Subject: Robot arm for our machine-tending cells

Hello,

We build loading cells for small turning and milling shops and sell them from a catalogue. We now want a floor-mounted six-axis industrial robot arm of our own, about 400 a year. One arm should load a lathe, turn the part over and set it down on a tray beside the machine.

Gripper and workpiece weigh 6 kg together. Their centre of mass lies up to 100 mm in front of the tool face and 80 mm off its axis. Reach is 1,441 mm from the vertical axis to the wrist centre. Many customers will also hang 10 kg of valves on the arm above the elbow. The base must swing at least 300 degrees. The three main axes should reach 110 degrees/s and the three wrist axes 300. A taught point should be met again within 0.1 mm.

Our grippers fit ISO 9409-1-40-4-M6. Our plinths have four M16 threads on a 290 mm square. The fixed base may take 600 by 450 mm of floor, and the arm must stay under 200 kg for our fitters' crane. Control, six 220 V servo drives and a 24 V supply stand in a cabinet that we already make; the arm should plug into it.

The cells are full of chips and coolant splash, and machine doors catch anything that hangs loose. The arm's own wiring must be out of their way and its insides closed. No axis may drop when the power fails. After a year switched off, the arm must still know where it stands. If an axis runs past its software limit, the arm must not wreck its castings or wiring.

We can pay 12,000 euros for each arm, without the cabinet. Customers do their own greasing, so that has to be possible without taking the arm apart.

Regards,
Purchasing, machine-tending cells

**Design reasoning**

**What the shoulder has to hold**

I put the shoulder axis J2 150 mm in front of the vertical axis J1 and 465 mm above the floor. The lower arm is 610 mm long. The forearm's line runs 150 mm above the elbow axis J3, and the wrist centre lies 665 mm along it. Reach is 150 + 610 + √(150² + 665²) = 1,441.7 mm.

The worst static case is close to full stretch with both loads on. I start with the arm stretched out level. With estimated link masses and centres, in kg and m from J2: lower arm 28 × 0.30, elbow 18 × 0.66, valves 10 × 0.73, forearm 9 × 1.13, wrist 2 × 1.32, payload 6 × 1.50. That is 49.4 kg m, or 485 N m. The masses beyond J3 have their centre above the line to the wrist: 13.5 kg m along that line and about 4.2 across it. With the forearm dipped another 17 degrees they count √(13.5² + 4.2²) = 14.1 kg m, and J2 has to hold about 490 N m. This number shapes the rest.

A spring balancer would relieve J2 but adds a mechanism to every arm. A parallel link would bring the J3 motor down to the turret. That motor weighs 3 kg, so the link saves 3 × 9.81 × 0.61 = 18 N m, and costs a rod, a crank and their bearings. I leave both out. The lower arm hangs on one side of the turret, so the elbow can fold past it.

J2 gets a 1.5 kW motor (4.8 N m), a 2:1 spur pair and a 69:1 cycloidal reducer. At about 80% efficiency, 4.8 × 138 gives 530 N m, but the reducer is rated for 490. Nothing is spare in the worst pose. One more kilogram at the forearm's centre costs 11 N m, so the housings from the elbow outward are cast aluminium. Base, turret and lower arm are iron, which is stiffer for the same wall and sits where mass costs J2 little.

**Six drives round a bundle of wires**

Doors and chips rule out conduits along the arm. The reducers of J1 to J4 are therefore hollow, with the motor set beside the axis on a spur pair, and the harness runs through the middle. A steel tube keeps the gears' grease from the wires, and an acetal liner keeps them off the steel. The wires are clamped on both sides of each of these joints and lie loose between. J1 twists 170 degrees each way over 381 mm of wire.

J1 has no gravity load: 4.8 × 118 at 80% gives 450 N m for acceleration. It shares motor, gears, cable tube, liner and lip seal with J2, which serves the price. J3 needs about 140 N m in the worst pose and has 200 from a 750 W motor. J4 turns the forearm through a strain-wave reducer. The load's centre can lie √(190² + 80²) = 206 mm from the wrist centre, which asks 6 × 9.81 × 0.206 = 12 N m of J4's 27. Its crossed-roller bearing sees about 80 N m of tilting moment and is rated for 258.

The J5 and J6 motors could sit behind the elbow and drive through concentric shafts. They weigh 0.7 kg each, so that would relieve J3 by only about 7 N m, for two long shafts and their bearings. I put them crosswise in the wrist housing with 9 mm HTD 5M belts. J5 needs 13 N m with the wrist's own weight and has 16. J6 needs 6 × 9.81 × 0.08 = 4.7 N m and has 7. The J6 belt ends on a shaft along the J5 axis, which drives J6 by a pair of mitre gears, so tilting the wrist also turns J6, and the controller must correct for it.

Speeds follow from the ratios. J1 at 150 degrees/s turns its motor at 25 × 118 = 2,950 rpm. The J5 motor turns fastest, with the axis at 356 degrees/s: 59.3 × 80 = 4,750 rpm, under the motors' 5,000.

**Castings and gears for 400 a year**

The links are closed, curved boxes with inside bosses. Welding them means many fitted plates, and a steel die would be spread over only 400 shots a year. I choose cored sand castings with 1.5 degrees of draft and 2.5 mm of stock on machined faces. Strength hardly sets the walls: the forearm tube, 80 mm across with a 6 mm wall, carries about 58 N m over 24,000 mm³, or 2.4 MPa. The cast aluminium links are T6-treated before machining because their threads take grade 12.9 screws. The covers are cast too, with milled rims.

The spur gears are of 42CrMo4 bar, bought quenched and tempered and hobbed last. Nothing distorts afterwards, so there is no grinding to pay for. The price is backlash. Each tooth is 0.08 mm thin, so a J1 pair has 0.16 mm at the centre gear's 60 mm radius. Behind 59:1 and at full reach that is 0.16 / 60 / 59 × 1,441 = 0.065 mm, already much of the 0.1 mm allowed.

Motors, reducers, bearings, belts, mitre gears, lip seals, O-rings and connectors are bought.

**When an axis runs away**

J1 to J4 have hard stops just beyond their software limits, and the piece that takes the blow is screwed on and renewed. J1's stop is an S355 blade 40 wide and 12 thick, with rubber wedges on its flanks. The drive's peak of 1,200 N m arrives as 6.5 kN at 184 mm radius. Over 38 mm of lever and 960 mm³ that is 258 MPa against a yield point of at least 325, so the blade stands it. A full-speed run bends the blade and spares the turret; I estimate 280 J for that, still to be tested. J2 meets two rubber pads, J3 rubber buffers on a steel block, J4 a steel finger.

Every motor has a spring-applied brake and a multi-turn encoder. Three 2.6 Ah lithium cells in the base back up the turn counters: 7.8 Ah / 0.3 mA = 26,000 h, about three years.

**Building and greasing it**

The turret is built up with both its drives and lowered on to the base, then the lower arm and elbow follow. Gear case, forearm and wrist are assembled and wired on the bench and go on as one unit with four M6 screws and two dowels. Their harness has its own plugs behind the elbow's rear cover, so a wrist can be exchanged without drawing wires through the whole arm. Each spur stage and the mitre gears have a plugged grease inlet and outlet reached from outside. Reamed holes across J1 to J5 take a setting gauge, and J6 is set by a pin on the nose ring.

**Check against the brief**

- Payload 6 kg plus 10 kg on the elbow: to be tested. In its worst pose J2 needs about 490 N m and is rated for 490, so nothing is spare, and the centres of mass are estimates: before release they have to be taken from the model, and any excess needs a larger J2 reducer. The other axes have reserve, J4 and J5 only if the drag of their sealed reducers leaves them any.
- Reach: met, 1,441 mm.
- Base swing: met, 340 degrees. J6 turns 360 each way, enough to turn a part over. J2's last travel, past 129 degrees forward, needs a pedestal.
- Speeds: met by the ratios; the slowest main axis makes 130 degrees/s, the slowest wrist axis 356.
- Repeatability 0.1 mm: to be tested. Unground gears and no encoders on the outputs are the weak spot. The play of all axes, reducers included, still has to be added up; over 0.1 mm, the spur pairs need closer teeth.
- Tool face and plinth: met; the flange is ISO 9409-1-40-4-M6, the feet have 18 mm holes on a 290 mm square.
- Floor space: met, 496 by 358 mm with the sockets.
- Mass under 200 kg: met, about 181 kg by my sum. I had aimed at 164 kg; the turret is the heaviest link at 82 kg.
- Cabinet: the voltages fit, with 220 V motors, 24 V brakes and two sockets at the back of the base. Do its drives give 6 A for J1 and J2 and read RS-485 encoders, and do its cables fit the sockets?
- Wiring out of the way: met. Its life in twist is to be tested.
- Chips and coolant: gaskets, lip seals and O-rings close the housings; to be tested. Nothing seals the 4 mm gap between base and turret, though, and coolant would stand on the deck round J1's reducer. The model still needs a seal there and a drain through the drum's wall.
- No drop at power failure: a brake on every axis; holding is to be tested under load.
- A year switched off: met on paper, about three.
- Overrun: J1 to J4 have stops, whose rubber stiffness is taken from tables and is to be tested. On a plinth under about 200 mm high the elbow meets the floor before J2's forward stop, which then has to move: how high are the plinths? Missed for J5 and J6, which have none and rely on the controller. A runaway of J5 can drive the gripper into the wrist housing and break the wrist, so before release J5 needs a renewable stop with rubber faces that meets before the widest gripper does, worked out for its peak torque and a run at full speed. A gripper that reaches 80 mm sideways at the tool face touches at about 114 degrees, so the stop may cost over ten of the 125 degrees each way. None of the arm's wires pass J6, only the gripper's hoses turn with it: may J6 stay without a stop?
- Greasing from outside: met for J1 to J3, J4's spur pair and the mitre gears. J4's reducer has no port of its own, and greasing it would mean opening the forearm, so it is a sealed unit like those of J5 and J6. Before release the makers have to show that the grease of all three lasts as long as the arm. The drag of the seals counts fifty times at the forearm: about 0.3 N m at the input shaft would use up the 27 − 13 = 14 N m that J4 has to spare with the wrist's own weight, and at J5 0.04 N m, counted eighty times, the 16 − 13 = 3 N m there, so the makers' figures are to be checked.
- Price: not costed; quotes for 400 a year have to be set against the 12,000 euros before release. Shared J1 and J2 parts, sand castings, unground gears and the missing balancer serve it.

The first castings of base, forearm tube, J1 hood and wrist covers should be sectioned for small voids. The model doesn't yet have three changes needed before release: a stop for J5, a seal between base and turret, and a drain through the drum's wall.

design.py (build123d, millimetres) builds the pieces and their assembly, and ends with product, the parts list, where each made piece names the folder of its shop programs. Its other words: bodies: what moves as one, the first standing still; joins: how the copies of a body hold; joints: a tree, each at 0 in the pose drawn; stops: copies that meet at the end of a range; couples: gears, screws, belts and cables; order: each copy with the way it comes from, and how far; show: about six seconds of the product at work; stands: false if it is held, hung or bolted down; mounted: what a wall, door or bench holds; carries: the load of its use; yearly: how many are made in a year; spec: the ratings, loads, sizes and flows of such a product; drives: what moves each axis; tools: tool points with their payload; harnesses: wires and cables with their ends, holds and runs, cut to length. Part 1 of 5:

FILE: design.py
"""Six-axis industrial arm, 6 kg payload, 1441 mm reach."""

import math
from functools import cache
from typing import NamedTuple

from build123d import *


# ---------------------------------------------------------------- kinds of feature


class Holes(NamedTuple):
    """A pattern of holes in a face, whose normal points out of the metal."""
    face: Plane
    at: list
    d: float
    depth: float
    thread: float = 0  # tapped so deep
    reamed: bool = False
    sink: tuple = ()  # diameter and height of a counterbore above the face


class Bore(NamedTuple):
    """A round recess about the origin of a face, from one depth to another."""
    face: Plane
    d: float
    top: float
    floor: float
    fit: bool = False  # H7, with a lead-in


class Motor(NamedTuple):
    """An AC servo motor with brake and encoder; its shaft points along +z from the flange."""
    name: str
    frame: float
    spigot: float
    spigot_length: float
    circle: float
    screw: int
    flange: float
    shaft: float
    shaft_length: float
    key: float
    end_screw: int
    lengths: tuple  # stator, brake, encoder
    grams: tuple  # stator, rotor, brake, encoder
    sockets: tuple  # mouths of the power and encoder sockets
    out: tuple


class Drive(NamedTuple):
    """A hollow reducer with its spur stage. Its case bears on z = 0, the output is toward +z, the motor toward +x."""
    name: str
    ratio: int
    grams: tuple  # case, output, input
    case: float
    flange: float
    pilot: float
    case_circle: float
    case_screw: tuple
    case_angles: tuple
    output: float
    length: float
    output_circle: float
    output_screw: tuple
    output_angles: tuple
    motor: Motor
    seat: float  # from the case to the motor's flange
    module: float
    teeth: tuple  # input gear, centre gear
    width: float
    shaft: tuple  # outside and bore of the hollow input shaft
    small_screw: int
    tube: tuple  # outside, bore and flange of the cable tube
    seal: float
    grease_way: tuple = ()  # its place on the link's seat
    boss: tuple = (0, 0)  # diameter and height of the input bearing's housing on the output

    @property
    def end(self):
        """Height of the face that carries the cable tube."""
        return self.length + self.boss[1]

    @property
    def offset(self):
        return self.module * sum(self.teeth) / 2

    @property
    def mesh(self):
        """Depth at which the teeth begin."""
        return self.seat - self.motor.shaft_length

    @property
    def cavity(self):
        """Diameter and depth of the room for the centre gear."""
        return self.module * (self.teeth[1] + 2) + 2 * GEAR_ROOM, self.mesh + self.width + self.small_screw + GEAR_ROOM

    @property
    def pocket(self):
        """Diameter and depth of the room for the input gear."""
        return self.module * (self.teeth[0] + 2) + 2 * GEAR_ROOM, self.motor.shaft_length + self.motor.end_screw + GEAR_ROOM + 1


def ring(circle, angles, x=0.0, y=0.0):
    return [(x + circle / 2 * math.cos(math.radians(a)), y + circle / 2 * math.sin(math.radians(a))) for a in angles]


def both(points):
    """The points and their images in the first axis, in order round the outline."""
    return [*points, *((u, -v, *rest) for u, v, *rest in reversed(points) if v)]


def oblong(u0, u1, v0, v1, r):
    return [(u0, v0, r), (u1, v0, r), (u1, v1, r), (u0, v1, r)]


def tapped(face, at, d, thread):
    return Holes(face, at, d, thread + 2.5 * PITCH[d], thread)


def flipped(face, depth=0.0):
    """The far side of a wall of that depth; its second axis runs the other way."""
    return Plane(face.origin - face.z_dir * depth, face.x_dir, -face.z_dir)


def at_x(x):
    return Plane.YZ.offset(x)


def at_y(y):
    return Plane.XZ.offset(-y)


def at_z(z):
    return Plane.XY.offset(z)


def centred(face, u, v):
    return Plane(face.from_local_coords((u, v)), face.x_dir, face.z_dir)


# ---------------------------------------------------------------- axes
SHOULDER_X, SHOULDER_Z = 150, 465
ARM = 610  # J2 to J3
FOREARM_UP, FOREARM = 150, 665  # J3 to the wrist centre
FLANGE = 90  # wrist centre to the tool face
LEAN, RISE = 40, 39
J1_RANGE, J4_RANGE, J5_RANGE, J6_RANGE = 170, 170, 125, 360  # each way
J2_BACK, J2_FORWARD = 105, 160  # from upright; past 129 forward it needs a pedestal
J3_UP, J3_DOWN = 150, 83  # from square to the lower arm

# ---------------------------------------------------------------- shop standards
DRAFT, STOCK, PRINT = 1.5, 2.5, 35  # of sand castings: degrees, machining stock, length of a core print
TAPER = math.tan(math.radians(DRAFT))
LEAD_IN, SPOT_DEPTH = 0.5, 2
EDGE_BREAK = 0.3  # open edges of milled faces are chamfered so much; small pieces are tumbled
SLIP = 0.04  # a pilot is so much under its H7 bore
RING_FIT, DOWEL_FIT, SEAL_FIT = 0.015, 0.02, 0.2  # interference of bearing rings, dowels and the rubber jackets of lip seals
PITCH = {3: 0.5, 4: 0.7, 5: 0.8, 6: 1, 8: 1.25, 10: 1.5, 12: 1.75, 32: 1.5}
TAP_DRILL = {3: 2.5, 4: 3.3, 5: 4.2, 6: 5, 8: 6.8, 10: 8.5, 12: 10.2, 32: 30.5}
CLEAR = {3: 3.4, 4: 4.5, 5: 5.5, 6: 6.6, 8: 9, 10: 11, 12: 13.5, 16: 18}  # ISO 273
CAP_HEAD = {3: (5.5, 2.5), 4: (7, 3), 5: (8.5, 4), 6: (10, 5), 8: (13, 6), 10: (16, 8), 12: (18, 10)}  # ISO 4762: head, key
WIDE_WASHER = {3: (3.2, 12, 1), 5: (5.3, 20, 1.5), 6: (6.4, 30, 1.5)}
SLOT_WASHER = (3.2, 7, 0.5)  # ISO 7089, over the slots of the motor plates
SEALING_WASHER = {6: (6.2, 10, 1), 8: (8.2, 12, 1), 10: (10.2, 14, 1), 12: (12.2, 16, 1.5)}  # DIN 7603 A
EARTH_WASHER, RING_TERMINAL = (5.3, 10, 0.6), 0.8  # DIN 6798 A
OVERRUN, J2_FORWARD_OVERRUN = 1, 2.5  # the hard stops meet so many degrees beyond the controller's limits
DRILL_POINT = 140
CORD, GLAND_DEPTH, GLAND_WIDTH = 2, 1.5, 2.6  # O-rings in corner glands
GASKET, GASKET_SET = 1, 0.8  # free and squeezed
FOUR, SIX = (45, 135, 225, 315), (30, 90, 150, 210, 270, 330)

# ---------------------------------------------------------------- drives
SERVO = "AC servo motor {} 220 V 3000 rpm (5000 at most), {} frame, with 24 V brake and 17-bit absolute encoder"
SEALED_SERVO = SERVO + ", oil seal on the shaft"  # the shafts of J1 to J4 stand in grease, which must not reach the brakes
MOTOR_130 = Motor(SEALED_SERVO.format("1.5 kW", 130), 130, 110, 6, 145, 8, 12, 22, 55, 6, 6, (100, 35, 35),
                  (4300, 1800, 1200, 300), ((-50, -14, -152), (-50, 14, -152)), (-1, 0, 0))
MOTOR_80 = Motor(SEALED_SERVO.format("750 W", 80), 80, 70, 3, 90, 5, 8, 19, 35, 6, 6, (78, 30, 24),
                 (1650, 650, 550, 150), ((11, 40, -120), (-11, 40, -120)), (0, 1, 0))
MOTOR_60 = Motor(SEALED_SERVO.format("200 W", 60), 60, 50, 3, 70, 4, 7, 14, 30, 5, 5, (56, 30, 24), (680, 220, 300, 100), ((0, -10, -110), (0, 10, -110)), (0, 0, -1))
MOTOR_40 = Motor(SERVO.format("100 W", 40), 40, 30, 2.5, 46, 3, 5, 8, 25, 2, 3, (52, 22, 30), (360, 100, 170, 70), ((-8, 24, -82), (-8, 24, -96)), (-1, 0, 0))
MOTOR_SCREW = {3: 8, 4: 16, 5: 20, 8: 25}
TEN = (30, 60, 90, 120, 150, 210, 240, 270, 300, 330)
TWELVE = tuple(c + a for c in (50, 130, 230, 310) for a in (-20, 0, 20))
CLUSTERS = tuple(c + a for c in (0, 120, 240) for a in (-19, 0, 19))
PAIRS = tuple(c + a for c in (0, 120, 240) for a in (-15, 15))
J1 = Drive("hollow cycloidal reducer, size 200, 59:1, 500 N m, with a grease way through its output", 59, (4500, 7300, 900),
           200, 40, 160, 180, (8, 55), TEN, 150, 60, 120, (10, 35), CLUSTERS,
           MOTOR_130, 74, 1.5, (40, 80), 16, (60, 40), 4, (35, 30, 58), 47, (20, 63))
J2 = J1._replace(name="hollow cycloidal reducer, size 170, 69:1, 490 N m, with a grease way through its output", ratio=69, grams=(2200, 4000, 700),
                 case=175, flange=24, pilot=145, case_circle=160, case_screw=(6, 35), case_angles=TWELVE,
                 output=135, output_circle=110, output_screw=(8, 30), grease_way=ring(110, [60])[0])
J3 = Drive("hollow cycloidal reducer, size 140, 69:1, 200 N m, with a grease way through its output", 69, (1150, 2300, 350),
           140, 16, 112, 127, (5, 25), TEN, 104, 50, 82, (8, 25), PAIRS,
           MOTOR_80, 56, 1.5, (29, 47), 12, (44, 28), 3, (25, 21, 44), 35, ring(82, [-60])[0])
J4 = Drive("sealed hollow strain wave reducer, size 25, full-length type, 56 long, 50:1, 39 N m, with crossed roller bearing for a tilting moment of 258 N m", 50,
           (650, 1250, 200), 86, 30, 60, 76, (4, 50), (70, 105, 140, 220, 255, 290),
           114, 42, 104, (5, 20), SIX, MOTOR_60, 46, 1, (36, 44), 10, (36, 22), 3, (20, 17, 38), 30, boss=(56, 6))
GEAR_ROOM, BACKLASH = 3, 0.08
PILOT_LENGTH, OUTPUT_RECESS = 4, 4
INPUT_END, GEAR_PILOT = 8, 3  # the input shaft stands out of the case, and into the centre gear
TUBE_FLANGE, TUBE_SUNK, SEAL_WIDTH = 3, 3, 7
LINER_WALL, LINER_PLAY, LINER_BARB, LINER_TIP, LINER_COLLAR, LINER_MOUTHS = 1.5, 0.05, 0.3, 4, 5, (1, 4)
WAY_BORE, WAY_RING = 8, 9  # of the grease ways through the reducers, and their O-rings
SEAL_LEAD, SEAL_LEAD_ANGLE = {11: 1.5, 20: 2, 25: 2.5, 35: 3}, 20  # DIN 3760: a shaft's end is so much smaller, at that angle
HUB_WALL, KEYWAY, KEY_PLAY, KEY_LENGTH = 7, {2: 1, 5: 2.3, 6: 2.8}, {2: 0.2, 5: 0.3, 6: 0.3}, {8: 8, 14: 20, 19: 25, 22: 40}  # DIN 6885
J1_CASE = Plane((0, 0, 152), (-1, 0, 0), (0, 0, -1))
J2_CASE = Plane((SHOULDER_X, -57, SHOULDER_Z), (-1, 0, 0), (0, -1, 0))
J3_CASE = Plane((0, -62, 0), (0, 0, 1), (0, -1, 0))
J4_CASE = Plane((149, 0, FOREARM_UP), (0, -1, 0), (1, 0, 0))
POST_SCREWS = [(-32, -7), (-32, 7)]  # on the motor's seat, across the axis from the motor
POST_GAP, POST_HEIGHT, POST_FOOT, POST_WIDTH, POST_NECK, BRACKET_SHEET = 14, 84, 25, 26, 12, 3
J2_POST_HEIGHT = 124  # J2 turns further than J3, so its wires get more length to twist in
BRACKET_TIE, POST_TIE, TIE_SLOT = 22, 13, (7, 3.2)  # the tie's place above a bracket's foot, and below a post's top
BUNDLES = {"Waist": 14, "Arm": 10, "Forearm": 7}  # across the wires that pass J1, J2 and J3, and J4
CUSHION_WALL, CUSHION_LENGTH, CUSHION_SLIT = 3, 12, 1
PLUG_LENGTH, SMALL_PLUG_LENGTH = 12, 10


def motor_face(drive, case):
    return centred(flipped(case, drive.seat), drive.offset, 0)


def reducer_side(drive, case):
    """What a housing has for its reducer, centre gear, lip seal and cable tube."""
    d, depth = drive.cavity
    return [Bore(case, drive.pilot + 2 * GLAND_WIDTH, 0, GLAND_DEPTH), Bore(case, drive.pilot, GLAND_DEPTH, PILOT_LENGTH + 1, True),
            Bore(case, d, PILOT_LENGTH + 1, depth),
            Bore(case, drive.seal, depth, depth + SEAL_WIDTH, True), Bore(case, drive.tube[0] + 2, depth + SEAL_WIDTH, drive.seat + 1)]


def case_screws(drive, case):
    d, length = drive.case_screw
    return tapped(case, ring(drive.case_circle, drive.case_angles), d, length - drive.flange + 2 * PITCH[d])


def motor_side(drive, case):
    """What a housing has for its motor and input gear. The O-ring lies under the spigot, which so is guided over its whole length."""
    seat, m = motor_face(drive, case), drive.motor
    floor = m.spigot_length + GLAND_DEPTH
    return [Bore(seat, m.spigot, 0, floor, True), Bore(seat, drive.pocket[0], floor, drive.pocket[1]),
            tapped(seat, ring(m.circle, FOUR), m.screw, MOTOR_SCREW[m.screw] - m.flange + 2 * PITCH[m.screw])]


def post_screws(drive, case):
    return tapped(flipped(case, drive.seat), POST_SCREWS, 4, 8.5)


def sunk_port(face, at, depth):
    """An M8 grease port, whose plug is sunk under the casting's skin."""
    return tapped(face, [at], 8, PLUG_LENGTH + 2)._replace(depth=depth, sink=(15, 13))


def grease_mouth(drive, face, depth):
    """Takes the old grease from the way through a reducer's output; an O-ring lies round it."""
    return Holes(face.offset(-GLAND_DEPTH), [drive.grease_way], WAY_BORE, depth, sink=(WAY_RING + 2 * CORD, GLAND_DEPTH))


def small_port(face, at, depth, sunk):
    """An M6 grease port under a spot face."""
    return tapped(face, [at], 6, SMALL_PLUG_LENGTH + 1)._replace(depth=depth, sink=(12, sunk))


def earth_holes(face, *at):
    return tapped(face, list(at), 5, 8.5)


def zero_hole(face, at, d=5):
    """One of a pair across a joint; at the axis's zero both take the two pins of the setting gauge."""
    return Holes(face, [at], d, 4, reamed=True)


def stop_sector(inner, outer, half):
    """A curved stop about the first axis; buffers on its ends have radial faces, half degrees to each side."""
    ends = [(Rot(0, 0, half) * Pos(r, -ELBOW_BUFFER[2])).position for r in (inner, outer)]
    hollow, crown = ((q.length ** 2 / q.X, 0, 0.8 * q.length) for q in ends)
    return both([hollow, *((q.X, q.Y, 1.5) for q in ends), crown])


def buffer_wedge(inner, outer, blade, lug, span):
    """A buffer on the flank of a stop's blade, between two radii; the lug meets it flat just beyond that span."""
    a = math.radians(180 - span - OVERRUN)
    return [(inner, blade / 2), (outer, blade / 2), *((r, round((r * math.sin(a) - lug / 2) / math.cos(a), 1)) for r in (outer, inner))]


def pad_seat(x, y, z, lean):
    """On the drafted face of a box beside the cheek, which has x and z at its root and looks so many degrees forward from up."""
    return Plane(Pos(x, BOX_ROOT, z) * Rot(0, lean, 0) * Rot(DRAFT, 0, 0) * Pos(0, y - BOX_ROOT) * Rot(0, 0, -90))


def output_side(drive, face, wall):
    """What a link has to take a reducer's output; face is the floor of its recess."""
    return [Bore(face, drive.output, -OUTPUT_RECESS, 0, True), Bore(face, max(drive.tube[2], drive.boss[0]) + 2, 0, wall + 1),
            Holes(face, ring(drive.output_circle, drive.output_angles), CLEAR[drive.output_screw[0]], wall + 1)]


def bracket_screws(face):
    """For a cable bracket whose bundle runs along the first axis of the face."""
    return tapped(face, [(v, -u) for u, v in POST_SCREWS], 4, 8.5)


# ---------------------------------------------------------------- base
DRUM_R, DRUM_TOP, BASE_WALL = 172, 148, 7
FOOT = [(46, 120, 5), (146, 52, 5), (178, 104, 6), (178, 158, 6), (160, 176, 6), (114, 176, 20), (46, 172, 5)]
FOOT_TOP, GUSSET_TOP, GUSSET_Y, GUSSET_ROOT = 22, 125, 161, 74
GUSSET = [(82, 135, 1), (97, 52, 70), (140, FOOT_TOP, 12), (200, FOOT_TOP, 1), (200, 135, 1)]  # the hollow above each foot
RIB_ANGLE, RIB_THICK = 28.5, 11
RIB = [(160, -5), (193.5, -5), (193, 10), (170, 90), (160, 90)]
SIDE_PAD, PAD_TOP = oblong(38, 66, 160, 179, 3), 40
FRONT_PADS = [(oblong(160, 179, -11, 11, 3), 38), (oblong(140, 180, 52, 76, 3), 18), ([(150, -60, 3), (168, -56, 8), (177, 0, 150), (168, 56, 8), (150, 60, 3)], 16)]
BOX_REAR, BOX_HALF, BOX_TOP = -283, 88, 119
BOX_BOSS = (-272, 63, 5, 6)  # x, z, radius, height
FLOOR_SQUARE, FLOOR_SPOT, FLOOR_DOWEL = 290, 32, (165, 112)
DECK_TOP = J1_CASE.origin.Z - J1.length
DECK_WALL, DECK_WEB, DECK_BOSS_R = 18, (78, 92), 82
BOTTOM_RECESS, BOTTOM_DEPTH, BOTTOM_OPENING, BOTTOM_LEDGE, BOTTOM_SHEET = 326, 7, 298, 20, 2
PLATE_SHEET, PLATE_Z = 4, 61
PLATE = oblong(-85, 85, -56, 56, 5)
BOX_OPENING = oblong(-73, 73, -44, 44, 8)
BATTERY_X = -253
BATTERY_COVER, BATTERY_HEIGHT = oblong(-31, 31, -72, 72, 6), 64
BATTERY_OPENING = oblong(BATTERY_X - 17, BATTERY_X + 20, -54, -12, 6)
# J1's stop block stands in a groove of the box's roof, and slides out under the turret to the far side
J1_STOP_X, STOP_FLOOR, STOP_FOOT, STOP_HOLES = -194, 80, (40, 112, 16), both([(-5, 42)])
STOP_GROOVE = oblong(-STOP_FOOT[0] / 2 - 0.5, STOP_FOOT[0] / 2 + 0.5, -STOP_FOOT[1] / 2 - 11, BOX_HALF + 15, 11)
STOP_BEAM = oblong(-222, -150, 71, BOX_TOP, 5)  # under the box's roof
(DRAIN_X, DRAIN_Y), DRAIN_Z, DRAIN_FACE, DRAIN_RIB = J1.grease_way, 83, 166, 24  # J1's grease outlet, under the reducer
BASE_TOP = Plane((0, 0, DECK_TOP), (1, 0, 0), (0, 0, 1))
BASE_FLOOR = flipped(Plane.XY)
BASE_REAR = Plane((BOX_REAR, 0, PLATE_Z), (0, -1, 0), (-1, 0, 0))
BASE_BRACKET = centred(flipped(at_z(62)), -100, -7)
BASE_EARTH = tapped(BASE_BRACKET, [(-26, 32)], 5, 10)
BRACKET_BOSS = oblong(-36, 14, 15, 41, 5)
BOTTOM_SCREWS = tapped(BASE_FLOOR.offset(-BOTTOM_DEPTH), ring(312, SIX), 4, 8.5)
PLATE_SCREWS = tapped(BASE_REAR, both([(-79, 50), (0, 50), (79, 50)]), 4, 9)
BATTERY_SCREWS = tapped(at_z(BOX_TOP), both([(BATTERY_X, 63)]), 4, 8)
HOLDER_SCREWS = tapped(at_z(BOX_TOP), [(BATTERY_X - 8, -4), (BATTERY_X + 8, -4)], 3, 7)
J1_STOP_FACE = centred(at_z(STOP_FLOOR), J1_STOP_X, 0)
J1_STOP_SCREWS = tapped(J1_STOP_FACE, STOP_HOLES, 12, 22)
J1_DRAIN = tapped(flipped(at_y(DRAIN_FACE)), [(DRAIN_X, -DRAIN_Z)], 12, PLUG_LENGTH + 3)._replace(depth=DRAIN_FACE - DRAIN_Y - 3, sink=(20, 5))
DRAIN_MOUTH = grease_mouth(J1, BASE_TOP, DECK_TOP - DRAIN_Z + 2)
BASE_ZERO = zero_hole(flipped(at_y(DRUM_R - 3)), (0, -138))
FLOOR_HOLES = Holes(BASE_FLOOR, ring(FLOOR_SQUARE * math.sqrt(2), FOUR), CLEAR[16], FOOT_TOP + 2)
FLOOR_DOWELS = Holes(BASE_FLOOR, both([FLOOR_DOWEL]), 10, 14, reamed=True)
FLOOR_SPOTS = [Bore(centred(at_z(FOOT_TOP), *p), FLOOR_SPOT, -12, SPOT_DEPTH) for p in FLOOR_HOLES.at]
PAD_HOLES = [tapped(face, [(x, z) for x in (-52, 52) for z in (10 * up, 31 * up)], 6, 9) for face, up in ((at_y(-179), 1), (flipped(at_y(179)), -1))]

# ---------------------------------------------------------------- turret
RING_R, RING_TOP, BAND_R, BAND_TOP, TURRET_WALL = 196, 176, 193, 199, 6
TOWER_REAR, TOWER_FRONT, TOWER_NEAR, TOWER_FAR = -13, 168, -89, 84
# Inside, the tower's front and roof thicken toward the cheek, and the roof runs solid into the shoulder
FRONT_HAUNCH, ROOF_HAUNCH, TOWER_ROOM_TOP = 36, 6, 520
CHEEK_Y, BOX_ROOT = -104, -96
BAND_END = [(136, -88, 2), (84, -200, 2), (210, -200, 2), (210, -80, 2)]  # the band runs out into the cheek
CHEEK = [(-150, 188, 6), (141, 188, 6), (133, 500, 20), (75, 545, 20), (-24, 469, 30), (-57, 432, 40), (-121, 382, 16), (-153, 316, 20)]
CHEEK_HOLLOWS = [[(-146, 204, 6), (-24, 204, 6), (-24, 378, 6), (-112, 378, 12), (-146, 312, 12)],
                 [(-5, 204, 6), (125, 204, 6), (125, 350, 6), (66, 380, 60), (40, 432, 6), (-5, 432, 6)]]
CHEEK_FACET = centred(at_y(CHEEK_Y), 0, 435).rotated((-5, 0, 0))  # the cheek leans in above this crease
SHOULDER_R, SHOULDER_END = 107, -139
SHOULDER_LUGS, LUG, LUG_Y = (47, -54), both([(80, 42, 5), (94, 42, 5), (104, 24, 8), (125, 21, 9)]), -114  # their flanks blend into the shoulder
SHROUD, SHROUD_NEAR, SHROUD_END = [(-16.5, 330, 20), (252, 330, 50), (260, 447, 150), (260, 475, 150), (250, 581, 58), (-16.5, 581, 45)], -43, 90
SHROUD_BOSS, SHROUD_BOSS_Z = (186, 68, 12), 323
SHELF, SHELF_Z = [(140, -103, 4), (178, -103, 6), (192, -92, 6), (192, 104, 6), (140, 104, 4)], (242, 264)
FRONT_RIB, FRONT_RIBS, FRONT_RIB_THICK = [(160, 203), (170, 205), (181, 245), (181, 261), (170, 302), (160, 304)], (-64, 0, 64), 11
# A cove blends the tower's front into the ring
TOWER_COVE = [(150, RING_TOP - 8, 1), (181, RING_TOP - 8, 1), (181, RING_TOP - 2, 1), (167, RING_TOP + 2, 10), (162, 200, 1), (150, 200, 1)]
SIDE_BOX, SIDE_BOX_Y = [(-143, 191, 4), (-33, 191, 4), (-33, 310, 2), (-106, 310, 8), (-157, 293, 8), (-171, 256, 20), (-171, 215, 6), (-159, 209, 6)], -157
SIDE_HOLLOW = [(-140, 205, 6), (-41, 205, 6), (-41, 290, 10), (-143, 290, 6)]
PORT_BOX, PORT_BOX_Y = [(-40, 189, 2), (76, 189, 2), (76, 330, 4), (-40, 330, 4)], -177
PORT_CORNER = Plane((-22, -158, 189), z_dir=(-1, -0.04, -1))  # leaves a notch against the side box
PORT_SLOPE = Plane((21, -139, 272), z_dir=(0.3, -0.5, 0.82))
FRONT_BOX, FRONT_BOX_Y = [(72, 190, 2), (112, 190, 2), (112, 238, 5), (72, 254, 4)], -177
FRONT_BLOCK, STOP_Y = [(124, 214, 2), (124, 268, 2), (113, 268, 2), (94, 240, 3), (94, 214, 3)], -175
FRONT_BOSS = (96, 212, 8, -184)  # x, z, radius, y
# J2's two stop pads are rubber wedges that the lower arm's flanks meet; each takes the 180 J of a run at full speed in 13 mm.
STOP_PAD, STOP_PAD_WIDTH, STOP_PAD_FLOOR = [(-21, 0), (21, 0), (21, 39), (-21, 26.5)], 48, 10
PAD_SEATS = [pad_seat(-55, -131, SIDE_BOX[2][1], 0), pad_seat(FRONT_BLOCK[0][0], -150, 243, 90)]
PAD_SCREWS = [tapped(seat, [(-11, 0), (11, 0)], 6, 12) for seat in PAD_SEATS]
EYE_AT, EYE_BOSS_R = (-92, -84.5, 444), 13
J1_LUG, J1_LUG_BOTTOM = oblong(173, 194, -12, 12, 3), 127
DECK_Z = J1_CASE.origin.Z + J1.seat
DOOR_X = -17
DECK = [(-184, -76, 40), (DOOR_X - 1.5, -76, 2), (DOOR_X - 1.5, 88, 2), (-184, 88, 48)]
TOWER_DOOR = oblong(-50, 50, DECK_Z - 1, 397, 10)
PILLAR, PILLAR_HEAD, PILLAR_TIE = oblong(24, 38, -8, 8, 3), oblong(POST_GAP, 30, -7, 7, 2), 345  # takes the cable tie above J1
SPUR, SPUR_END = oblong(133, 147, 366, 378, 3), 52  # takes the cable tie under the J2 motor
HOOD_SCREWS = tapped(at_z(DECK_Z), [(-36, 82), (-120, 82), (-177.5, 30), (-177.5, -30)], 4, 11)
SHROUD_FACE = flipped(at_y(SHROUD_END))
SHROUD_SCREWS = tapped(SHROUD_FACE, [(x, -z) for x, z in ((-1, 345), (122, 341), (231, 354), (249, 455), (229, 556), (122, 570), (6, 559))], 5, 11)
# The first plug is J2's grease inlet; the outlet is in the lower arm.
# For lifting, the second makes way for another DIN 580 M10 eye: the centre of mass hangs under the line between both eyes.
TOP_PLUGS = tapped(at_z(582), [(SHOULDER_X, -22), (SHOULDER_X, 74)], 10, 20)
GREASE_WAY = Holes(TOP_PLUGS.face, TOP_PLUGS.at[:1], 6, 55)
# J1's grease inlet and vent; the outlet is in the base
J1_GREASE = tapped(flipped(at_x(DECK[0][0] + 1)), [(-14, -211), (14, -211)], 10, PLUG_LENGTH + 3)._replace(depth=67, sink=(18, 2))
EYE_HOLE = tapped(at_z(EYE_AT[2]), [EYE_AT[:2]], 10, 20)
TURRET_ZEROS = [zero_hole(flipped(at_y(RING_R)), (0, -164)), zero_hole(at_x(SHOULDER_X + SHOULDER_R - 1), (-130, SHOULDER_Z))]  # J1, J2
TURRET_EARTH = earth_holes(flipped(J2_CASE, J2.seat), (-34, -36))
PORT_THREAD, PORT_LENGTH = 32, 11  # EN 60423 M32
TURRET_CAP = (52, 46, 30, 46)  # across flats, cap, hexagon's length, length
ELBOW_CAP = (62, 50, 12, 63)  # collar, cap, collar's length, length

# ---------------------------------------------------------------- motor covers
COVER_WALL, COVER_FLANGE = 4, 7
HOOD = [(0, [(-171, -75.5, 26), (10, -75.5, 6), (10, 75.5, 6), (-171, 75.5, 26)]), (137, [(-166, -72.5, 30), (8, -72.5, 6), (8, 72.5, 6), (-166, 72.5, 30)]),
        (177, [(-139, -52, 46), (6, -52, 6), (6, 52, 6), (-139, 52, 46)])]
HOOD_Z, FOAM, FOAM_SET, FOAM_WIDTH = DECK_Z + GASKET_SET, 6, 4.2, 12  # its mouth presses a foam strip against the tower
J2_DOME = [(0, oblong(-13, 228, 362, 547, 46)), (62, oblong(-11.5, 200, 390, 540, 36)), (103, oblong(8, 178, 412, 518, 42))]

# ---------------------------------------------------------------- lower arm: z runs from J2 to J3
ARM_PARTING = -141
ARM_PLAN = [(0, 0, 93), (361, 215, -300), (258, 500, -200), (0, ARM, 77), (-258, 500, -200), (-361, 215, -300)]
ARM_FACE = [(-110, -232, 122), (20, -215, 84), (170, -196, 48), (330, -186, 36), (495, -200, 42), (700, -240, 72)]  # z, y and half width of the flat between the chamfers
ARM_INNER = -109
ARM_SIDE = [(ARM_INNER, -120, 1), (ARM_INNER, 700, 1), (-169, 700, 1), (-171, 640, 100), (-190, 515, 10),
            (-203, 497, 2), (-230, 497, 1), (-230, 160, 1), (-183, 5, 60), (-183, -120, 1)]
SHOULDER_RELIEF = [(0, ARM_PARTING), (111, ARM_PARTING), (113, -118), (129, -117), (150, -106), (0, -106)]  # clears the turret
ELBOW_RELIEF = [(0, -131), (112, -131), (118, -106), (0, -106)]  # clears the elbow
ARM_BOSSES, ARM_BOSS = (250, 370), (26, 70, -134)  # z of each; length, reach in x, y
CLAMP_HOLES = tapped(at_x(ARM_BOSS[1]), [(-128, z) for z in ARM_BOSSES], 5, 8)  # for the clamps of a tool's hoses and cables
ARM_COLLAR = [(0, ARM_PARTING), (105, ARM_PARTING), (104.5, -152), (100, -154), (99, -164), (88, -181), (0, -181)]
COLLAR_PAD, COLLAR_PAD_Y = oblong(90, 107, -18, 18, 4), -155  # carries the zero hole of J2
SHOULDER_POCKET = [(0, 0, 80), (26, 150, 16), (-26, 150, 16)]
SHOULDER_FLOOR, SHOULDER_RAMP = -173, [(-173, 92, 120), (-146, 180, 1)]
ELBOW_POCKET = [(0, ARM, 66), (-39, 470, 5), (39, 470, 5)]
ELBOW_RIM = (10, 1.5, 503)  # raised round the pocket: width, height and z of its square ends
ELBOW_FLOOR, ELBOW_RAMP = -162, (66, 125, -205)  # the ramp's two radii and its top
# z, half width, y from and to, chamfer
ARM_ROOM = [(40, 36, -147, -166, 4), (112, 56, -147, -162, 4), (124, 60, -124, -158, 4),
            (172, 56, -116, -142, 4), (184, 55, -116, -187, 15), (330, 52, -116, -179, 19),
            (462, 50, -116, -188, 13), (488, 50, -120, -187, 12), (496, 50, -137, -184, 10), (545, 44, -137, -155, 4), (575, 30, -137, -155, 4)]
SHOULDER_CAP, ELBOW_HUB_CAP, CAP_RIM, CAP_LEDGE, CAP_PLAY = 156, 128, 5, 8.5, 0.5
CAP_LEAD = 1.5  # length of the cone that leads a cap into its O-ring (ISO 3601-2); tumbling rounds its edges
CAP_SCREWS = {d: ring(d - 11, SIX[k::2]) for k, d in enumerate((SHOULDER_CAP, ELBOW_HUB_CAP))}  # sunk flush and painted
RECESS, RECESS_DEPTH, RECESS_FLOOR = [(31, -12, 5.5), (57, -34, 5.5), (70, 0, 60), (57, 34, 5.5), (31, 12, 5.5)], 8, 2.5
SHOULDER_FACE = Plane((0, J2_CASE.origin.Y - J2.length, 0), (0, 0, -1), (0, 1, 0))
ELBOW_FACE = Plane((0, J3_CASE.origin.Y - J3.length, ARM), (0, 0, 1), (0, 1, 0))
SHOULDER_WALL, ELBOW_WALL, HUB_BOSS = 14, 12, 13
SHOULDER_BRACKET = centred(flipped(SHOULDER_FACE, SHOULDER_WALL), -50, -12)
ELBOW_BRACKET = centred(flipped(ELBOW_FACE, ELBOW_WALL), -38, -19)
ARM_EARTH = earth_holes(flipped(SHOULDER_FACE, SHOULDER_WALL), *ring(116, [60]))
ARM_ZEROS = [zero_hole(at_x(COLLAR_PAD[1][0]), (-147, 0)), zero_hole(at_z(ARM + ARM_PLAN[3][2]), (0, ARM_PARTING))]  # J2, J3
# The old grease of J2 and J3 leaves through a rib in each hub, by a port in its rim
HUB_DRAIN_DEPTH, HUB_RIB = {J2: 34, J3: 29}, 17
HUB_MOUTHS = [grease_mouth(drive, face, HUB_DRAIN_DEPTH[drive]) for drive, face in ((J2, SHOULDER_FACE), (J3, ELBOW_FACE))]
J2_DRAIN, J3_DRAIN = (sunk_port(flipped(at_x(seat)), (end.Y, -end.Z), round(end.X - seat))
                      for seat, end in zip((-91, -64), (mouth.face.offset(GLAND_DEPTH - mouth.depth).from_local_coords(mouth.at[0]) for mouth in HUB_MOUTHS)))
J3_STOP_TURN, J3_STOP_HALF, J3_STOP_R, J3_STOP_WIDTH, J3_STOP_HEIGHT, J3_STOP_SEAT, J3_STOP_CIRCLE = 6, 30, 97.5, 21, 32, 23, 201
ELBOW_BUFFER = (20, 28, 24)  # along the radius, along the axis, thick; it takes the 47 J of a run at full speed in 11 mm
J3_STOP = stop_sector(J3_STOP_R - J3_STOP_WIDTH / 2, J3_STOP_R + J3_STOP_WIDTH / 2, J3_STOP_HALF)
J3_STOP_FACE = Plane(Pos(0, -129, ARM) * Rot(0, -J3_STOP_TURN, 0) * Plane((0, 0, 0), (0, 0, -1), (0, 1, 0)).location)
J3_STOP_SCREWS = tapped(J3_STOP_FACE, ring(J3_STOP_CIRCLE, (-9.5, 9.5)), 8, 14.5)
STOP_DOWEL = (8, 20)
J3_STOP_DOWEL = Holes(J3_STOP_FACE, ring(J3_STOP_CIRCLE, [0]), STOP_DOWEL[0] - DOWEL_FIT, STOP_DOWEL[1] / 2 + 1, reamed=True)

# ---------------------------------------------------------------- elbow: x runs along the forearm from J3
ELBOW_NEAR, ELBOW_REAR, ELBOW_FRONT, ELBOW_WALL_CAST = -85, -122, J4_CASE.origin.X - J4.seat, 6
# x; near side: y, z from and to; far side: y, z from and to; bottom and top
ELBOW_ROWS = [(ELBOW_REAR, ELBOW_NEAR, 56, 164, 74, 45, 168, 6, 196), (-50, ELBOW_NEAR, 20, 180, 75, 0, 184, -42, 213),
              (10, ELBOW_NEAR, 30, 189, 76, 10, 194, -20, 224),
              (76, ELBOW_NEAR, 76, 190, 76, 50, 198, 26, 227), (ELBOW_FRONT, -84, 96, 189, 78, 70, 198, 45, 227)]
CASE_FRONT_ROW = (138, -81, 118, 186, 77, 92, 197, 68, 226)
REAR_COVER_ROW = (-163, -83, 80, 140, 68, 62, 144, 34, 166)
ELBOW_BOSS = [(0, -129), (82, -129), (84, -126), (85.5, -68), (82, -60), (71, -51), (69, -45), (0, -45)]
BARREL, BARREL_END = [(0, 0, 67), (30, 88, 26), (-78, 88, 26), (-78, 34, 26)], 104
BARREL_CAP = 9
BARREL_BLEND = [(-62, 16, 12), (-47, 7.6, 25), (-35, 4.3, 25), (0, 3.8, 25), (47, 4.4, 25), (59, 7.1, 25), (72, 26, 6)]  # y, direction of its centre from J3, radius
J3_DOME = [(0, [(-84, 8, 26), (10, -34, 28), (47, 22, 22), (47, 105, 26), (-84, 105, 38)]),
           (29, [(-79, 20, 24), (22, 2, 20), (44.5, 25, 20), (44.5, 102, 26), (-79, 102, 36)])]
J3_LUG = (J3_DOWN + OVERRUN + J3_STOP_TURN + J3_STOP_HALF - 90, 270 - J3_UP - OVERRUN + J3_STOP_TURN - J3_STOP_HALF)  # its ends meet the buffers flat
J3_LUG_R, J3_LUG_Y = 110, (-70, -126)
ELBOW_ZERO = zero_hole(at_z(J3_LUG_R), (0, -116))
LOAD_RIBS, LOAD_RIB, LOAD_TOP = (40, 90), (18, 60), 230  # take 10 kg of valves or a wire feeder
LOAD_HOLES = tapped(at_z(LOAD_TOP), both([(x, 20) for x in LOAD_RIBS]), 6, 11)
ELBOW_PORT = centred(at_y(ELBOW_NEAR - 2), 60, 161)
ELBOW_FRONT_OPENING = oblong(-74, 58, FOREARM_UP - 50, FOREARM_UP + 50, 24)
FRONT_SCREWS = tapped(at_x(ELBOW_FRONT), [(y, FOREARM_UP + z) for y, z in both([(-36, 66), (42, 63)])], 6, 14)
DOWEL = (6, 16)
FRONT_DOWELS = Holes(at_x(ELBOW_FRONT), [(0, FOREARM_UP - 62), (0, FOREARM_UP + 62)], DOWEL[0] - DOWEL_FIT, 10, reamed=True)
REAR_FACE = flipped(at_x(ELBOW_REAR))
REAR_SCREWS = tapped(REAR_FACE, [(y, -z) for y, z in ((-77, 130), (0, 187), (66, 130), (0, 15))], 5, 12)
ELBOW_EARTH = earth_holes(REAR_FACE, (60, -68), (60, -98))
BARREL_FACE = flipped(at_y(BARREL_END))
BARREL_SCREWS = tapped(BARREL_FACE, [(x, -z) for x, z in ((30, -48), (-44, -36), (-94, 40), (-88, 101), (56, 10))], 4, 10)
J3_GREASE = sunk_port(Plane(Pos(0, -32) * Rot(0, 215, 0)).offset(57), (0, 0), 22)  # J3's grease inlet, under the barrel
DRUM4_R, DRUM4_END, TUBE_ROOT = 68, 178, 180
J4_LUGS = [(180, 9, 177), (-36, 8, 166)]  # angle, half width and end of the zero mark and the corner lug
J4_LUG_R = 80
CASE_ZERO = zero_hole(at_y(-J4_LUG_R - 1), (171, FOREARM_UP), 3)
J4_INLET = small_port(at_z(FOREARM_UP + 69), (126, -22), 57, 8)  # over the mesh
J4_OUTLET = small_port(flipped(at_y(71)), (126, -FOREARM_UP - 15), 53, 7)  # across the centre gear from it
# J4's stop is a steel finger in a slot of the far side. It bends at 170 N m, before tab, case or reducer suffer
FINGER_FACE = centred(flipped(at_y(70)), 0, -FOREARM_UP)
FINGER, FINGER_THICK, FINGER_PLAY = both([(ELBOW_FRONT + 1, 5, 1), (148, 5, 20), (TUBE_ROOT - 1, 3, 20), (TUBE_ROOT + 18, 3, 1)]), 8, 0.15
FINGER_SLOT = oblong(ELBOW_FRONT - 8, FINGER[1][0] + 8, -FINGER[0][1] - FINGER_PLAY, FINGER[0][1] + FINGER_PLAY, 4.5)
FINGER_CHEEKS = oblong(DRUM4_R - 8, CASE_FRONT_ROW[4] - 0.5, FOREARM_UP - 14, FOREARM_UP + 14, 3)
FINGER_SCREWS = tapped(FINGER_FACE, [(112, 0), (130, 0)], 4, 10)

# ---------------------------------------------------------------- forearm: x as in the elbow, z from its own axis
TUBE_SEAT, TUBE_END = J4_CASE.origin.X + J4.length, 382
TUBE = [(66, TUBE_ROOT), (65, 197), (60, 224), (40, 266), (37, TUBE_END)]  # radius, x
TUBE_ROOM = [(26.5, 150), (26.5, 213), (34, 220), (34, 268), (31, 345), (18, 360), (18, 410)]
FLUTE, FLUTE_FLOOR, FLUTE_SPOT = [(42, -6, 7), (75, -25, 3), (75, 25, 3), (42, 6, 7)], 200, 16
TUBE_TAB = oblong(60, J4_LUG_R, -5, 5, 2)
TUBE_ZERO = zero_hole(at_y(-64), (204, 0), 3)
TUBE_PILOT, NECK_WALL, NECK_BORE, NECK_SPOT = 70, 10, 40, 65
NECK, NECK_START = both([(-54, 24, 8), (-30, 44, 8), (30, 44, 8), (54, 24, 8)]), 377
NECK_CIRCLE = 54
TUBE_SCREWS = tapped(at_x(TUBE_END), ring(NECK_CIRCLE, SIX), 5, 15)
NECK_DOWEL = Holes(at_x(TUBE_END), ring(NECK_CIRCLE, [0]), DOWEL[0] - DOWEL_FIT, 10, reamed=True)
FORK_HALF, SLOT_HALF, SLOT_ROOT, FORK_WALL = 66, 42, 565, 5
FORK = both([(392, 0, 30), (410, 48, 6), (696, 48, 36), (722, 0, 36)])
SLOT = both([(SLOT_ROOT, 37, 2.5), (608, SLOT_HALF, 40), (800, SLOT_HALF, 1)])
COVER_TOP, COVER_STEP, FORK_COVER_WALL = 24, 20, 3.5
COVER_FACE = both([(405, 0, 5), (420, 33, 5), (657, 33, 5), (679, 0, 5)])
CHEVRON = (464, 484, 0.5)  # foot and top of the step at the middle, and its sweep
COVER_SCREWS, NOTCH, NOTCH_FLOOR = both([(417, 43), (515, 44), (605, 44), (689, 38)]), 8, 4
WRIST_MOTORS = {1: 490, -1: 535}  # x of the J5 motor (far side) and the J6 motor (near side)
MOTOR_LEDGE, MOTOR_BAY, MOTOR_WINDOW = 56, oblong(464, 560, -40.5, 40.5, 5.5), oblong(424, 558, -32.5, 32.5, 3)
MOTOR_PLATE, MOTOR_PLATE_SHEET, PLATE_SLOTS, TENSION = oblong(-21, 21, -40, 40, 4), 3, both([(-12, 36), (12, 36)]), 3
ROOT_PLUG, TIE_BAR = 66, oblong(404, 414, -4, 4, 3)
TIE_TONGUE, TIE_AT = oblong(POST_GAP, POST_GAP + 7, -POST_NECK / 2, POST_NECK / 2, 2), 422  # takes the cable tie
WRIST = centred(at_y(-FORK_HALF), FOREARM, 0)
WRIST_FAR = flipped(WRIST, 2 * FORK_HALF)
FORK_EARTH = earth_holes(flipped(at_y(FORK_HALF)), (412, 0))
FORK_ZERO = zero_hole(at_z(FORK[1][1] + 1), (FOREARM, SLOT_HALF + 6), 3)

# ---------------------------------------------------------------- wrist: from the wrist centre
TILT_R, TILT_HALF, NOSE_R, NOSE_END = 37, 39, 40, 57
TILT_PAD, TILT_PAD_TOP = oblong(-25, 23, -19, 19, 4), 43
TILT_BORE, TILT_WALL, TILT_RECESS = 40, 8, 2
J5_FLANGE, J5_BODY, J5_OUTPUT, J5_CIRCLE, J5_OUTPUT_CIRCLE, J5_SUNK, J5_RATIO = 79, 64, 46, 72, 27, 9, 80  # size 17
J6_FLANGE, J6_BODY, J6_OUTPUT, J6_CIRCLE, J6_OUTPUT_CIRCLE, J6_PILOT, J6_RATIO = 70, 52, 30, 63, 17, 48, 50  # size 14
UNIT_FLANGE, J6_BACK, J6_FACE, TOOL_PILOT = 6, 36, 76, 1.5
NOSE_RING = [(NOSE_R, 66), (34, 78), (28, 83)]  # radius and end of each step
TOOL_RIM, TOOL_CIRCLE, TOOL_RECESS, TOOL_PIN = 50, 40, 25, 6  # ISO 9409-1-40-4-M6
MAIN_BEARING, SMALL_BEARING, MAIN_BEARING_START = (30, 47, 9), (8, 19, 6), 52  # 6906 and 698
SHAFT_SEAL, SHAFT_SEAL_START, WAVE_WASHER = (11, 17, 4), 50, (15.5, 18.8, 0.7)
TRUNNION_FLANGE, TRUNNION_CIRCLE, TRUNNION_THICK = 61, 54, 5
SLEEVE_START = 48  # the 6906 floats in its sleeve, as the J5 reducer alone locates the tilt housing
MITRE_MODULE, MITRE_TEETH, MITRE_FACE, MITRE_HUB, MITRE_BACK = 1.5, 20, 6, 22, 30
WRIST_SHAFT, WRIST_KEY, WRIST_SCREW = MOTOR_40.shaft, MOTOR_40.key, MOTOR_40.end_screw
PULLEY_TEETH, BELT_PITCH, BELT_WIDTH, BELT_BACK, PITCH_LINE = 20, 5, 9, 1.7, 0.57  # HTD 5M
PULLEY_R = PULLEY_TEETH * BELT_PITCH / (2 * math.pi) - PITCH_LINE
PULLEY_Y, PULLEY_RIM, PULLEY_FLANGE, PULLEY_WIDTH, GROOVE, GROOVE_DEPTH = 70, 1.2, 34.5, 10, 3.2, 2.1
COVER_HOLES = [tapped(face, COVER_SCREWS, 3, 8) for face in (at_y(-FORK_HALF), flipped(at_y(FORK_HALF)))]
LEDGE_HOLES = [tapped(centred(face, WRIST_MOTORS[side], 0), PLATE_SLOTS, 3, 7.5) for face, side in ((at_y(-MOTOR_LEDGE), -1), (flipped(at_y(MOTOR_LEDGE)), 1))]
SLEEVE_SCREWS = tapped(WRIST.offset(-J5_SUNK), ring(J5_CIRCLE, SIX), 3, 7.5)
J5_SEAT = WRIST_FAR.offset(-J5_SUNK)
J5_CASE_SCREWS = tapped(J5_SEAT, ring(J5_CIRCLE, SIX), 3, 7.5)
TILT_NEAR, TILT_FAR, TILT_NOSE = at_y(-TILT_HALF), flipped(at_y(TILT_HALF)), at_x(NOSE_END)
TRUNNION_SCREWS = tapped(TILT_NEAR, ring(TRUNNION_CIRCLE, FOUR), 3, 8.5)
NOSE_SCREWS = tapped(TILT_NOSE, ring(J6_CIRCLE, range(0, 360, 60)), 3, 8)
TILT_INLET = small_port(at_z(TILT_PAD_TOP - 1), (10, -8), 28, 1.5)  # over the mitre gears
TILT_OUTLET = small_port(flipped(at_x(1 - TILT_R)), (12, 0), 19, 1.5)
TILT_ZERO = zero_hole(at_z(TILT_PAD_TOP), (0, 12), 3)
ZERO_PIN, ZERO_PIN_AT = (4, 12), 72  # on the nose ring: J6 is at zero when the tool flange's dot and pin hole are in line with it

# ---------------------------------------------------------------- connector box
SOCKETS = {"Power": (-48, 93, 83, 65), "Signal": (0, 80, 70, 52)}  # place across the plate, flange, screw pitch, cut-out: sizes 10B and 6B
SOCKET_WIDTH, SOCKET_PITCH, SOCKET_CUT, SOCKET_HEIGHT, SOCKET_FLANGE = 43, 32, 35, 28, 4
BOARD, BOARD_CORNER, BOARD_THICK, BOARD_U, STANDOFF = (46, 84), 3, 1.6, 47, (4.2, 12)
BOARD_HOLES = both([(-19, 38), (19, 38)])
CELL, CELL_PITCH, CELL_Y, CELL_Z, HOLDER_FLOOR = (14.5, 50), 17, 3, 18, 3
BLADE, BLADE_BARB, BLADE_Y = (1.4, 8), 0.6, {-1: (10, 30), 0: (20, 40), 1: (10, 30)}  # thickness and width; places along each cell


# ---------------------------------------------------------------- sketches and features
def band(circles, inset=0.0):
    """The face inside tangents that run anticlockwise round circles (u, v, r); a negative r is a hollow."""
    circles = [(Vector(u, v), r - inset) for u, v, r in circles]
    if len(circles) == 1:
        return Face(Wire.make_circle(circles[0][1], Plane(circles[0][0])))
    normals = []
    for (a, ra), (b, rb) in zip(circles, circles[1:] + circles[:1]):
        normals.append(math.atan2((b - a).Y, (b - a).X) - math.acos((ra - rb) / (b - a).length))
    edges = []
    for k, (c, r) in enumerate(circles):
        start, end = normals[k - 1], normals[k]
        turn = (end - start) % math.tau if r > 0 else -((start - end) % math.tau)
        arc = [c + Vector(math.cos(a), math.sin(a)) * r for a in (start, start + turn / 2, end)]
        following, radius = circles[(k + 1) % len(circles)]
        edges += [Edge.make_three_point_arc(*arc), Edge.make_line(arc[2], following + Vector(math.cos(end), math.sin(end)) * radius)]
    return Face(Wire(edges))


def rounded(corners, inset=0.0):
    """The face of a polygon with round corners (u, v, r), moved in by inset."""
    if sum(a[0] * b[1] - a[1] * b[0] for a, b in zip(corners, corners[1:] + corners[:1])) < 0:
        corners = corners[::-1]
    circles = []
    for before, (u, v, r), after in zip(corners[-1:] + corners[:-1], corners, corners[1:] + corners[:1]):
        a, b = Vector(u - before[0], v - before[1]).normalized(), Vector(after[0] - u, after[1] - v).normalized()
        side = math.copysign(1, a.cross(b).Z)
        r = side * max(r - side * inset, min(r, 2))
        centre = Vector(u, v) + Vector(-a.Y - b.Y, a.X + b.X) * ((r + inset) / (1 + a.dot(b)))
        circles.append((centre.X, centre.Y, r))
    return band(circles)


def disc(circle, inset=0.0):
    return band([circle], inset)


def sharp(points):
    return Face(Wire.make_polygon(points))

def lofted(level, rows, ruled=True):
    """A solid through (height, face) rows; level gives the plane at a height."""
    solid = Solid.make_loft([(level(h) * face).outer_wire() for h, face in rows], ruled)
    return Solid(Shell([Face(f.outer_wire()) if f.is_planar else f for f in solid.faces()])).fix()


def prism(level, face, start, end):
    return Solid.extrude(level(start) * face, level(end).origin - level(start).origin)


def rim(solid, plane):
    return [e for e in solid.edges() if all(abs(plane.to_local_coords(e @ t).Z) < 1e-4 for t in (0, 0.4, 1))]


def softened(solid, plane, radius):
    return solid.fillet(radius, rim(solid, plane)) if radius else solid


def drafted(level, outline, start, end, edge=0.0, shape=rounded, draft=DRAFT, inset=0.0):
    """The outline at start, narrowing by its draft toward end, where its edge is rounded."""
    lean = abs(end - start) * math.tan(math.radians(draft))
    return softened(lofted(level, [(start, shape(outline, inset)), (end, shape(outline, inset + lean))]), level(end), edge)


def parted(outline, near, far, edges=(0, 0), shape=rounded, inset=0.0):
    """The outline at y = 0, with draft toward both sides."""
    solid = lofted(at_y, [(y, shape(outline, inset + abs(y) * TAPER)) for y in (near, 0, far)])
    return softened(softened(solid, at_y(near), edges[0]), at_y(far), edges[1])


def turned(profile, plane=Plane.XY):
    """A profile of (radius, height) revolved about the plane's normal."""
    return plane * Solid.revolve(Plane.XZ * sharp(profile), 360, Axis.Z)


def rod(d, start, end, plane=Plane.XY):
    return Solid.make_cylinder(d / 2, abs(end - start), plane.offset(min(start, end)))


def remove(*solids):
    add(list(solids), mode=Mode.SUBTRACT)


def machine(*features):
    """Cuts bores and hole patterns into the piece being built."""
    holes = []
    for f in features:
        r = f.d / 2
        if isinstance(f, Bore):
            mouth = [(r, -f.top - LEAD_IN), (r + LEAD_IN, -f.top)] if f.fit else [(r, -f.top)]
            remove(turned([(0, -f.floor), (r, -f.floor), *mouth, (0, -f.top)], f.face))
            continue
        core = TAP_DRILL[f.d] / 2 if f.thread and f.thread < f.depth else r
        step = [(r, -f.thread), (core, -f.thread)] if core < r else []
        mouth = [(0, f.sink[1]), (f.sink[0] / 2, f.sink[1]), (f.sink[0] / 2, 0)] if f.sink else [(0, 0)]
        tool = turned([*mouth, (r, 0), *step, (core, -f.depth), (0, -f.depth - core / math.tan(math.radians(DRILL_POINT / 2)))])
        holes += [f.face.location * Pos(u, v) * tool for u, v in f.at]
    if holes:
        remove(*holes)


def hollow(builder, solid, radius):
    """Cuts a pocket and rounds its rim."""
    before = builder.part
    remove(solid)
    fillet(new_edges(before, solid, combined=builder.part), radius)


ABOUT_Y = Plane((0, 0, 0), (0, 0, -1), (0, 1, 0))
ABOUT_J3 = Plane((0, 0, ARM), (0, 0, 1), (0, 1, 0))


# ---------------------------------------------------------------- outer bodies; stock is what the foundry leaves on machined faces
def standing(outline, top, stock, edge=0.0, shape=rounded):
    """A part of the base, which has that outline on the floor."""
    return drafted(at_z, outline, -stock, top, edge, shape, inset=-stock * TAPER)


def foot(stock):
    with BuildPart() as p:
        add(standing(FOOT, GUSSET_TOP, stock, 2))
        remove(prism(at_y, rounded(GUSSET), 0, 200))
        remove(drafted(at_z, oblong(GUSSET_ROOT, 220, 0, GUSSET_Y, 4), FOOT_TOP, GUSSET_TOP + 1, draft=-DRAFT))
    return p.part


def base_body(stock=0):
    with BuildPart() as p:
        add(standing((0, 0, DRUM_R), DRUM_TOP, stock, 2, disc))
        box = standing(oblong(BOX_REAR - 30, -100, -BOX_HALF - 2, BOX_HALF + 2, 6), BOX_TOP + stock, stock).split(at_x(BOX_REAR - stock))
        add([box.split(at_z(BOX_TOP), Keep.BOTTOM), box.split(at_x(-DRUM_R - 1), Keep.BOTTOM)] if stock else box)
        remove(drafted(J1_STOP_FACE.offset, STOP_GROOVE, BOX_TOP + STOCK - STOP_FLOOR, STOCK, inset=STOCK - 1))
        quarter = [foot(stock), standing(SIDE_PAD, PAD_TOP, stock, 1.5)]
        rib = prism(at_y, sharp(RIB), -RIB_THICK, RIB_THICK) & standing(oblong(150, 200, -RIB_THICK / 2 - 1, RIB_THICK / 2 + 1, 3), 100, stock)
        half = [*quarter, *(s.mirror(Plane.YZ) for s in quarter), Rot(0, 0, RIB_ANGLE) * rib.solid()]
        for solid in half:
            add([solid, solid.mirror(Plane.XZ)])
        for outline, top in FRONT_PADS:
            add(standing(outline, top, stock, 1.5))
        x, z, r, height = BOX_BOSS
        add(drafted(at_y, oblong(x - 2 * r, x + r, z - r, z + r, r - 0.5), -BOX_HALF + 2, -BOX_HALF - height, 2))
    return p.part


def tower_side(front, drop=0):
    return [(TOWER_REAR, 170, 3), (front, 170, 3), (front, 470, 20), (145, 552 - drop, 20), (76, 552 - drop, 20), (TOWER_REAR, 481 - drop, 3)]


def turret_body(stock=0):
    with BuildPart() as p:
        add(softened(rod(2 * RING_R, J1_CASE.origin.Z, RING_TOP), at_z(RING_TOP), 2))
        add(rod(J1.case + 10, -10, stock, J1_CASE))
        upper = rod(2 * BAND_R, RING_TOP - 5, BAND_TOP + 5) & parted(oblong(-220, TOWER_FRONT - 12, 160, BAND_TOP, 6), -200, 200)
        add(upper.cut(prism(at_z, rounded(BAND_END), RING_TOP - 5, BAND_TOP + 5)))
        add(drafted(at_z, J1_LUG, RING_TOP - 10, J1_LUG_BOTTOM, 1.5, inset=-1))
        add(lofted(at_y, [(y, rounded(tower_side(TOWER_FRONT - back)))
                          for y, back in ((TOWER_NEAR, 16), (TOWER_NEAR + 14, 2), (0, 0), (TOWER_FAR - 4, 2.3), (TOWER_FAR, 6))]))
        add(drafted(at_y, CHEEK, TOWER_NEAR + 1, CHEEK_Y, 4).split(CHEEK_FACET, Keep.BOTTOM))
        add(parted(SHROUD, SHROUD_NEAR, SHROUD_END + stock, (5, 0)))
        add(drafted(at_z, SHROUD_BOSS, SHROUD[0][1] + 5, SHROUD_BOSS_Z, 2, disc))
        add(drafted(at_y, (SHOULDER_X, SHOULDER_Z, SHOULDER_R + 1.5), SHROUD_NEAR + 12, SHOULDER_END - stock, shape=disc))
        for angle in SHOULDER_LUGS:
            add(Pos(SHOULDER_X, 0, SHOULDER_Z) * Rot(0, -angle, 0) * drafted(at_y, LUG, SHROUD_NEAR + 8, LUG_Y, 3, inset=-1))
        add(prism(at_z, rounded(DECK), RING_TOP + 5, DECK_Z))
        if stock:
            add(prism(at_z, rounded([*((u, v + 6, 41) for u, v, _ in DECK[:2]), *DECK[2:]], 0.3), DECK_Z - 1, DECK_Z + stock))
        add(prism(at_x, rounded(oblong(-74, 74, RING_TOP + 8, DECK_Z, 2)), DOOR_X - 6, 0))  # the hood seal's feet stand on it
        add(prism(at_x, rounded([(-75, RING_TOP + 7, 2), (75, RING_TOP + 7, 2), (72, 404, 30), (-72, 404, 30)]), DOOR_X, 0))
        top = TOP_PLUGS.face.origin.Z
        add(parted(oblong(SHOULDER_X - 13, SHOULDER_X + 13, top - 20, top + 3, 2.5), SHROUD_NEAR + 8, SHROUD_END - 3).split(at_z(top + 2 * stock), Keep.BOTTOM))
        # Cove, shelf and ribs on the front
        add(prism(at_y, rounded(TOWER_COVE), TOWER_NEAR + 16, TOWER_FAR - 11))
        shelf = prism(at_z, rounded(SHELF), *SHELF_Z)
        add(shelf.fillet(2, rim(shelf, at_z(SHELF_Z[0])) + rim(shelf, at_z(SHELF_Z[1]))))
        add([prism(at_y, sharp(FRONT_RIB), y - FRONT_RIB_THICK / 2, y + FRONT_RIB_THICK / 2) for y in FRONT_RIBS])
        # Side boxes with the conduit port and the seats of the J2 stop pads
        add(drafted(at_y, SIDE_BOX, BOX_ROOT, SIDE_BOX_Y, 1.5))
        x0, x1 = PORT_BOX[0][0], PORT_BOX[1][0]
        port = lofted(at_y, [(BOX_ROOT, rounded(PORT_BOX)), (PORT_BOX_Y + 19, rounded(PORT_BOX, 1.6)),
                             (PORT_BOX_Y, rounded(oblong(x0 + 16, x1 - 23, 191.2, 327, 2)))])
        add(port.split(PORT_SLOPE, Keep.BOTTOM).split(PORT_CORNER, Keep.BOTTOM))
        add(drafted(at_y, FRONT_BOX, BOX_ROOT, FRONT_BOX_Y, 1.5))
        add(drafted(at_y, FRONT_BLOCK, BOX_ROOT, STOP_Y, 1))
        add(drafted(at_y, FRONT_BOSS[:3], FRONT_BOX_Y + 2, FRONT_BOSS[3], 2, disc))
        x, y, z = EYE_AT
        add(prism(at_z, band([(x, y, EYE_BOSS_R), (x + 48, y - 10, 7)]), z - 62, z))
        add(rod(2 * EYE_BOSS_R, -5, stock, Plane(EYE_AT)))
    return p.part


def elbow_section(row, inset=0.0):
    _, near, near_low, near_high, far, far_low, far_high, bottom, top = row
    return rounded([(near, near_low, 12), (near + 43, bottom + 1.5, 16), (0, bottom, 60), (far - 22, bottom + 1.5, 16), (far, far_low, 16),
                    (far, far_high, 16), (far - 30, top - 1.5, 20), (0, top, 60), (near + 42, top - 1.5, 20), (near, near_high, 12)], inset)


def barrel_blend(y, direction, radius):
    """A section of the fillet between the barrel and the sloping underside."""
    centre = ring(2 * (BARREL[0][2] - abs(y) * TAPER + radius), [direction])[0]
    return sharp([(0, 0), centre, *ring(2 * radius + 20, [125], *centre)]).cut(disc((*centre, radius + 0.3))).face()
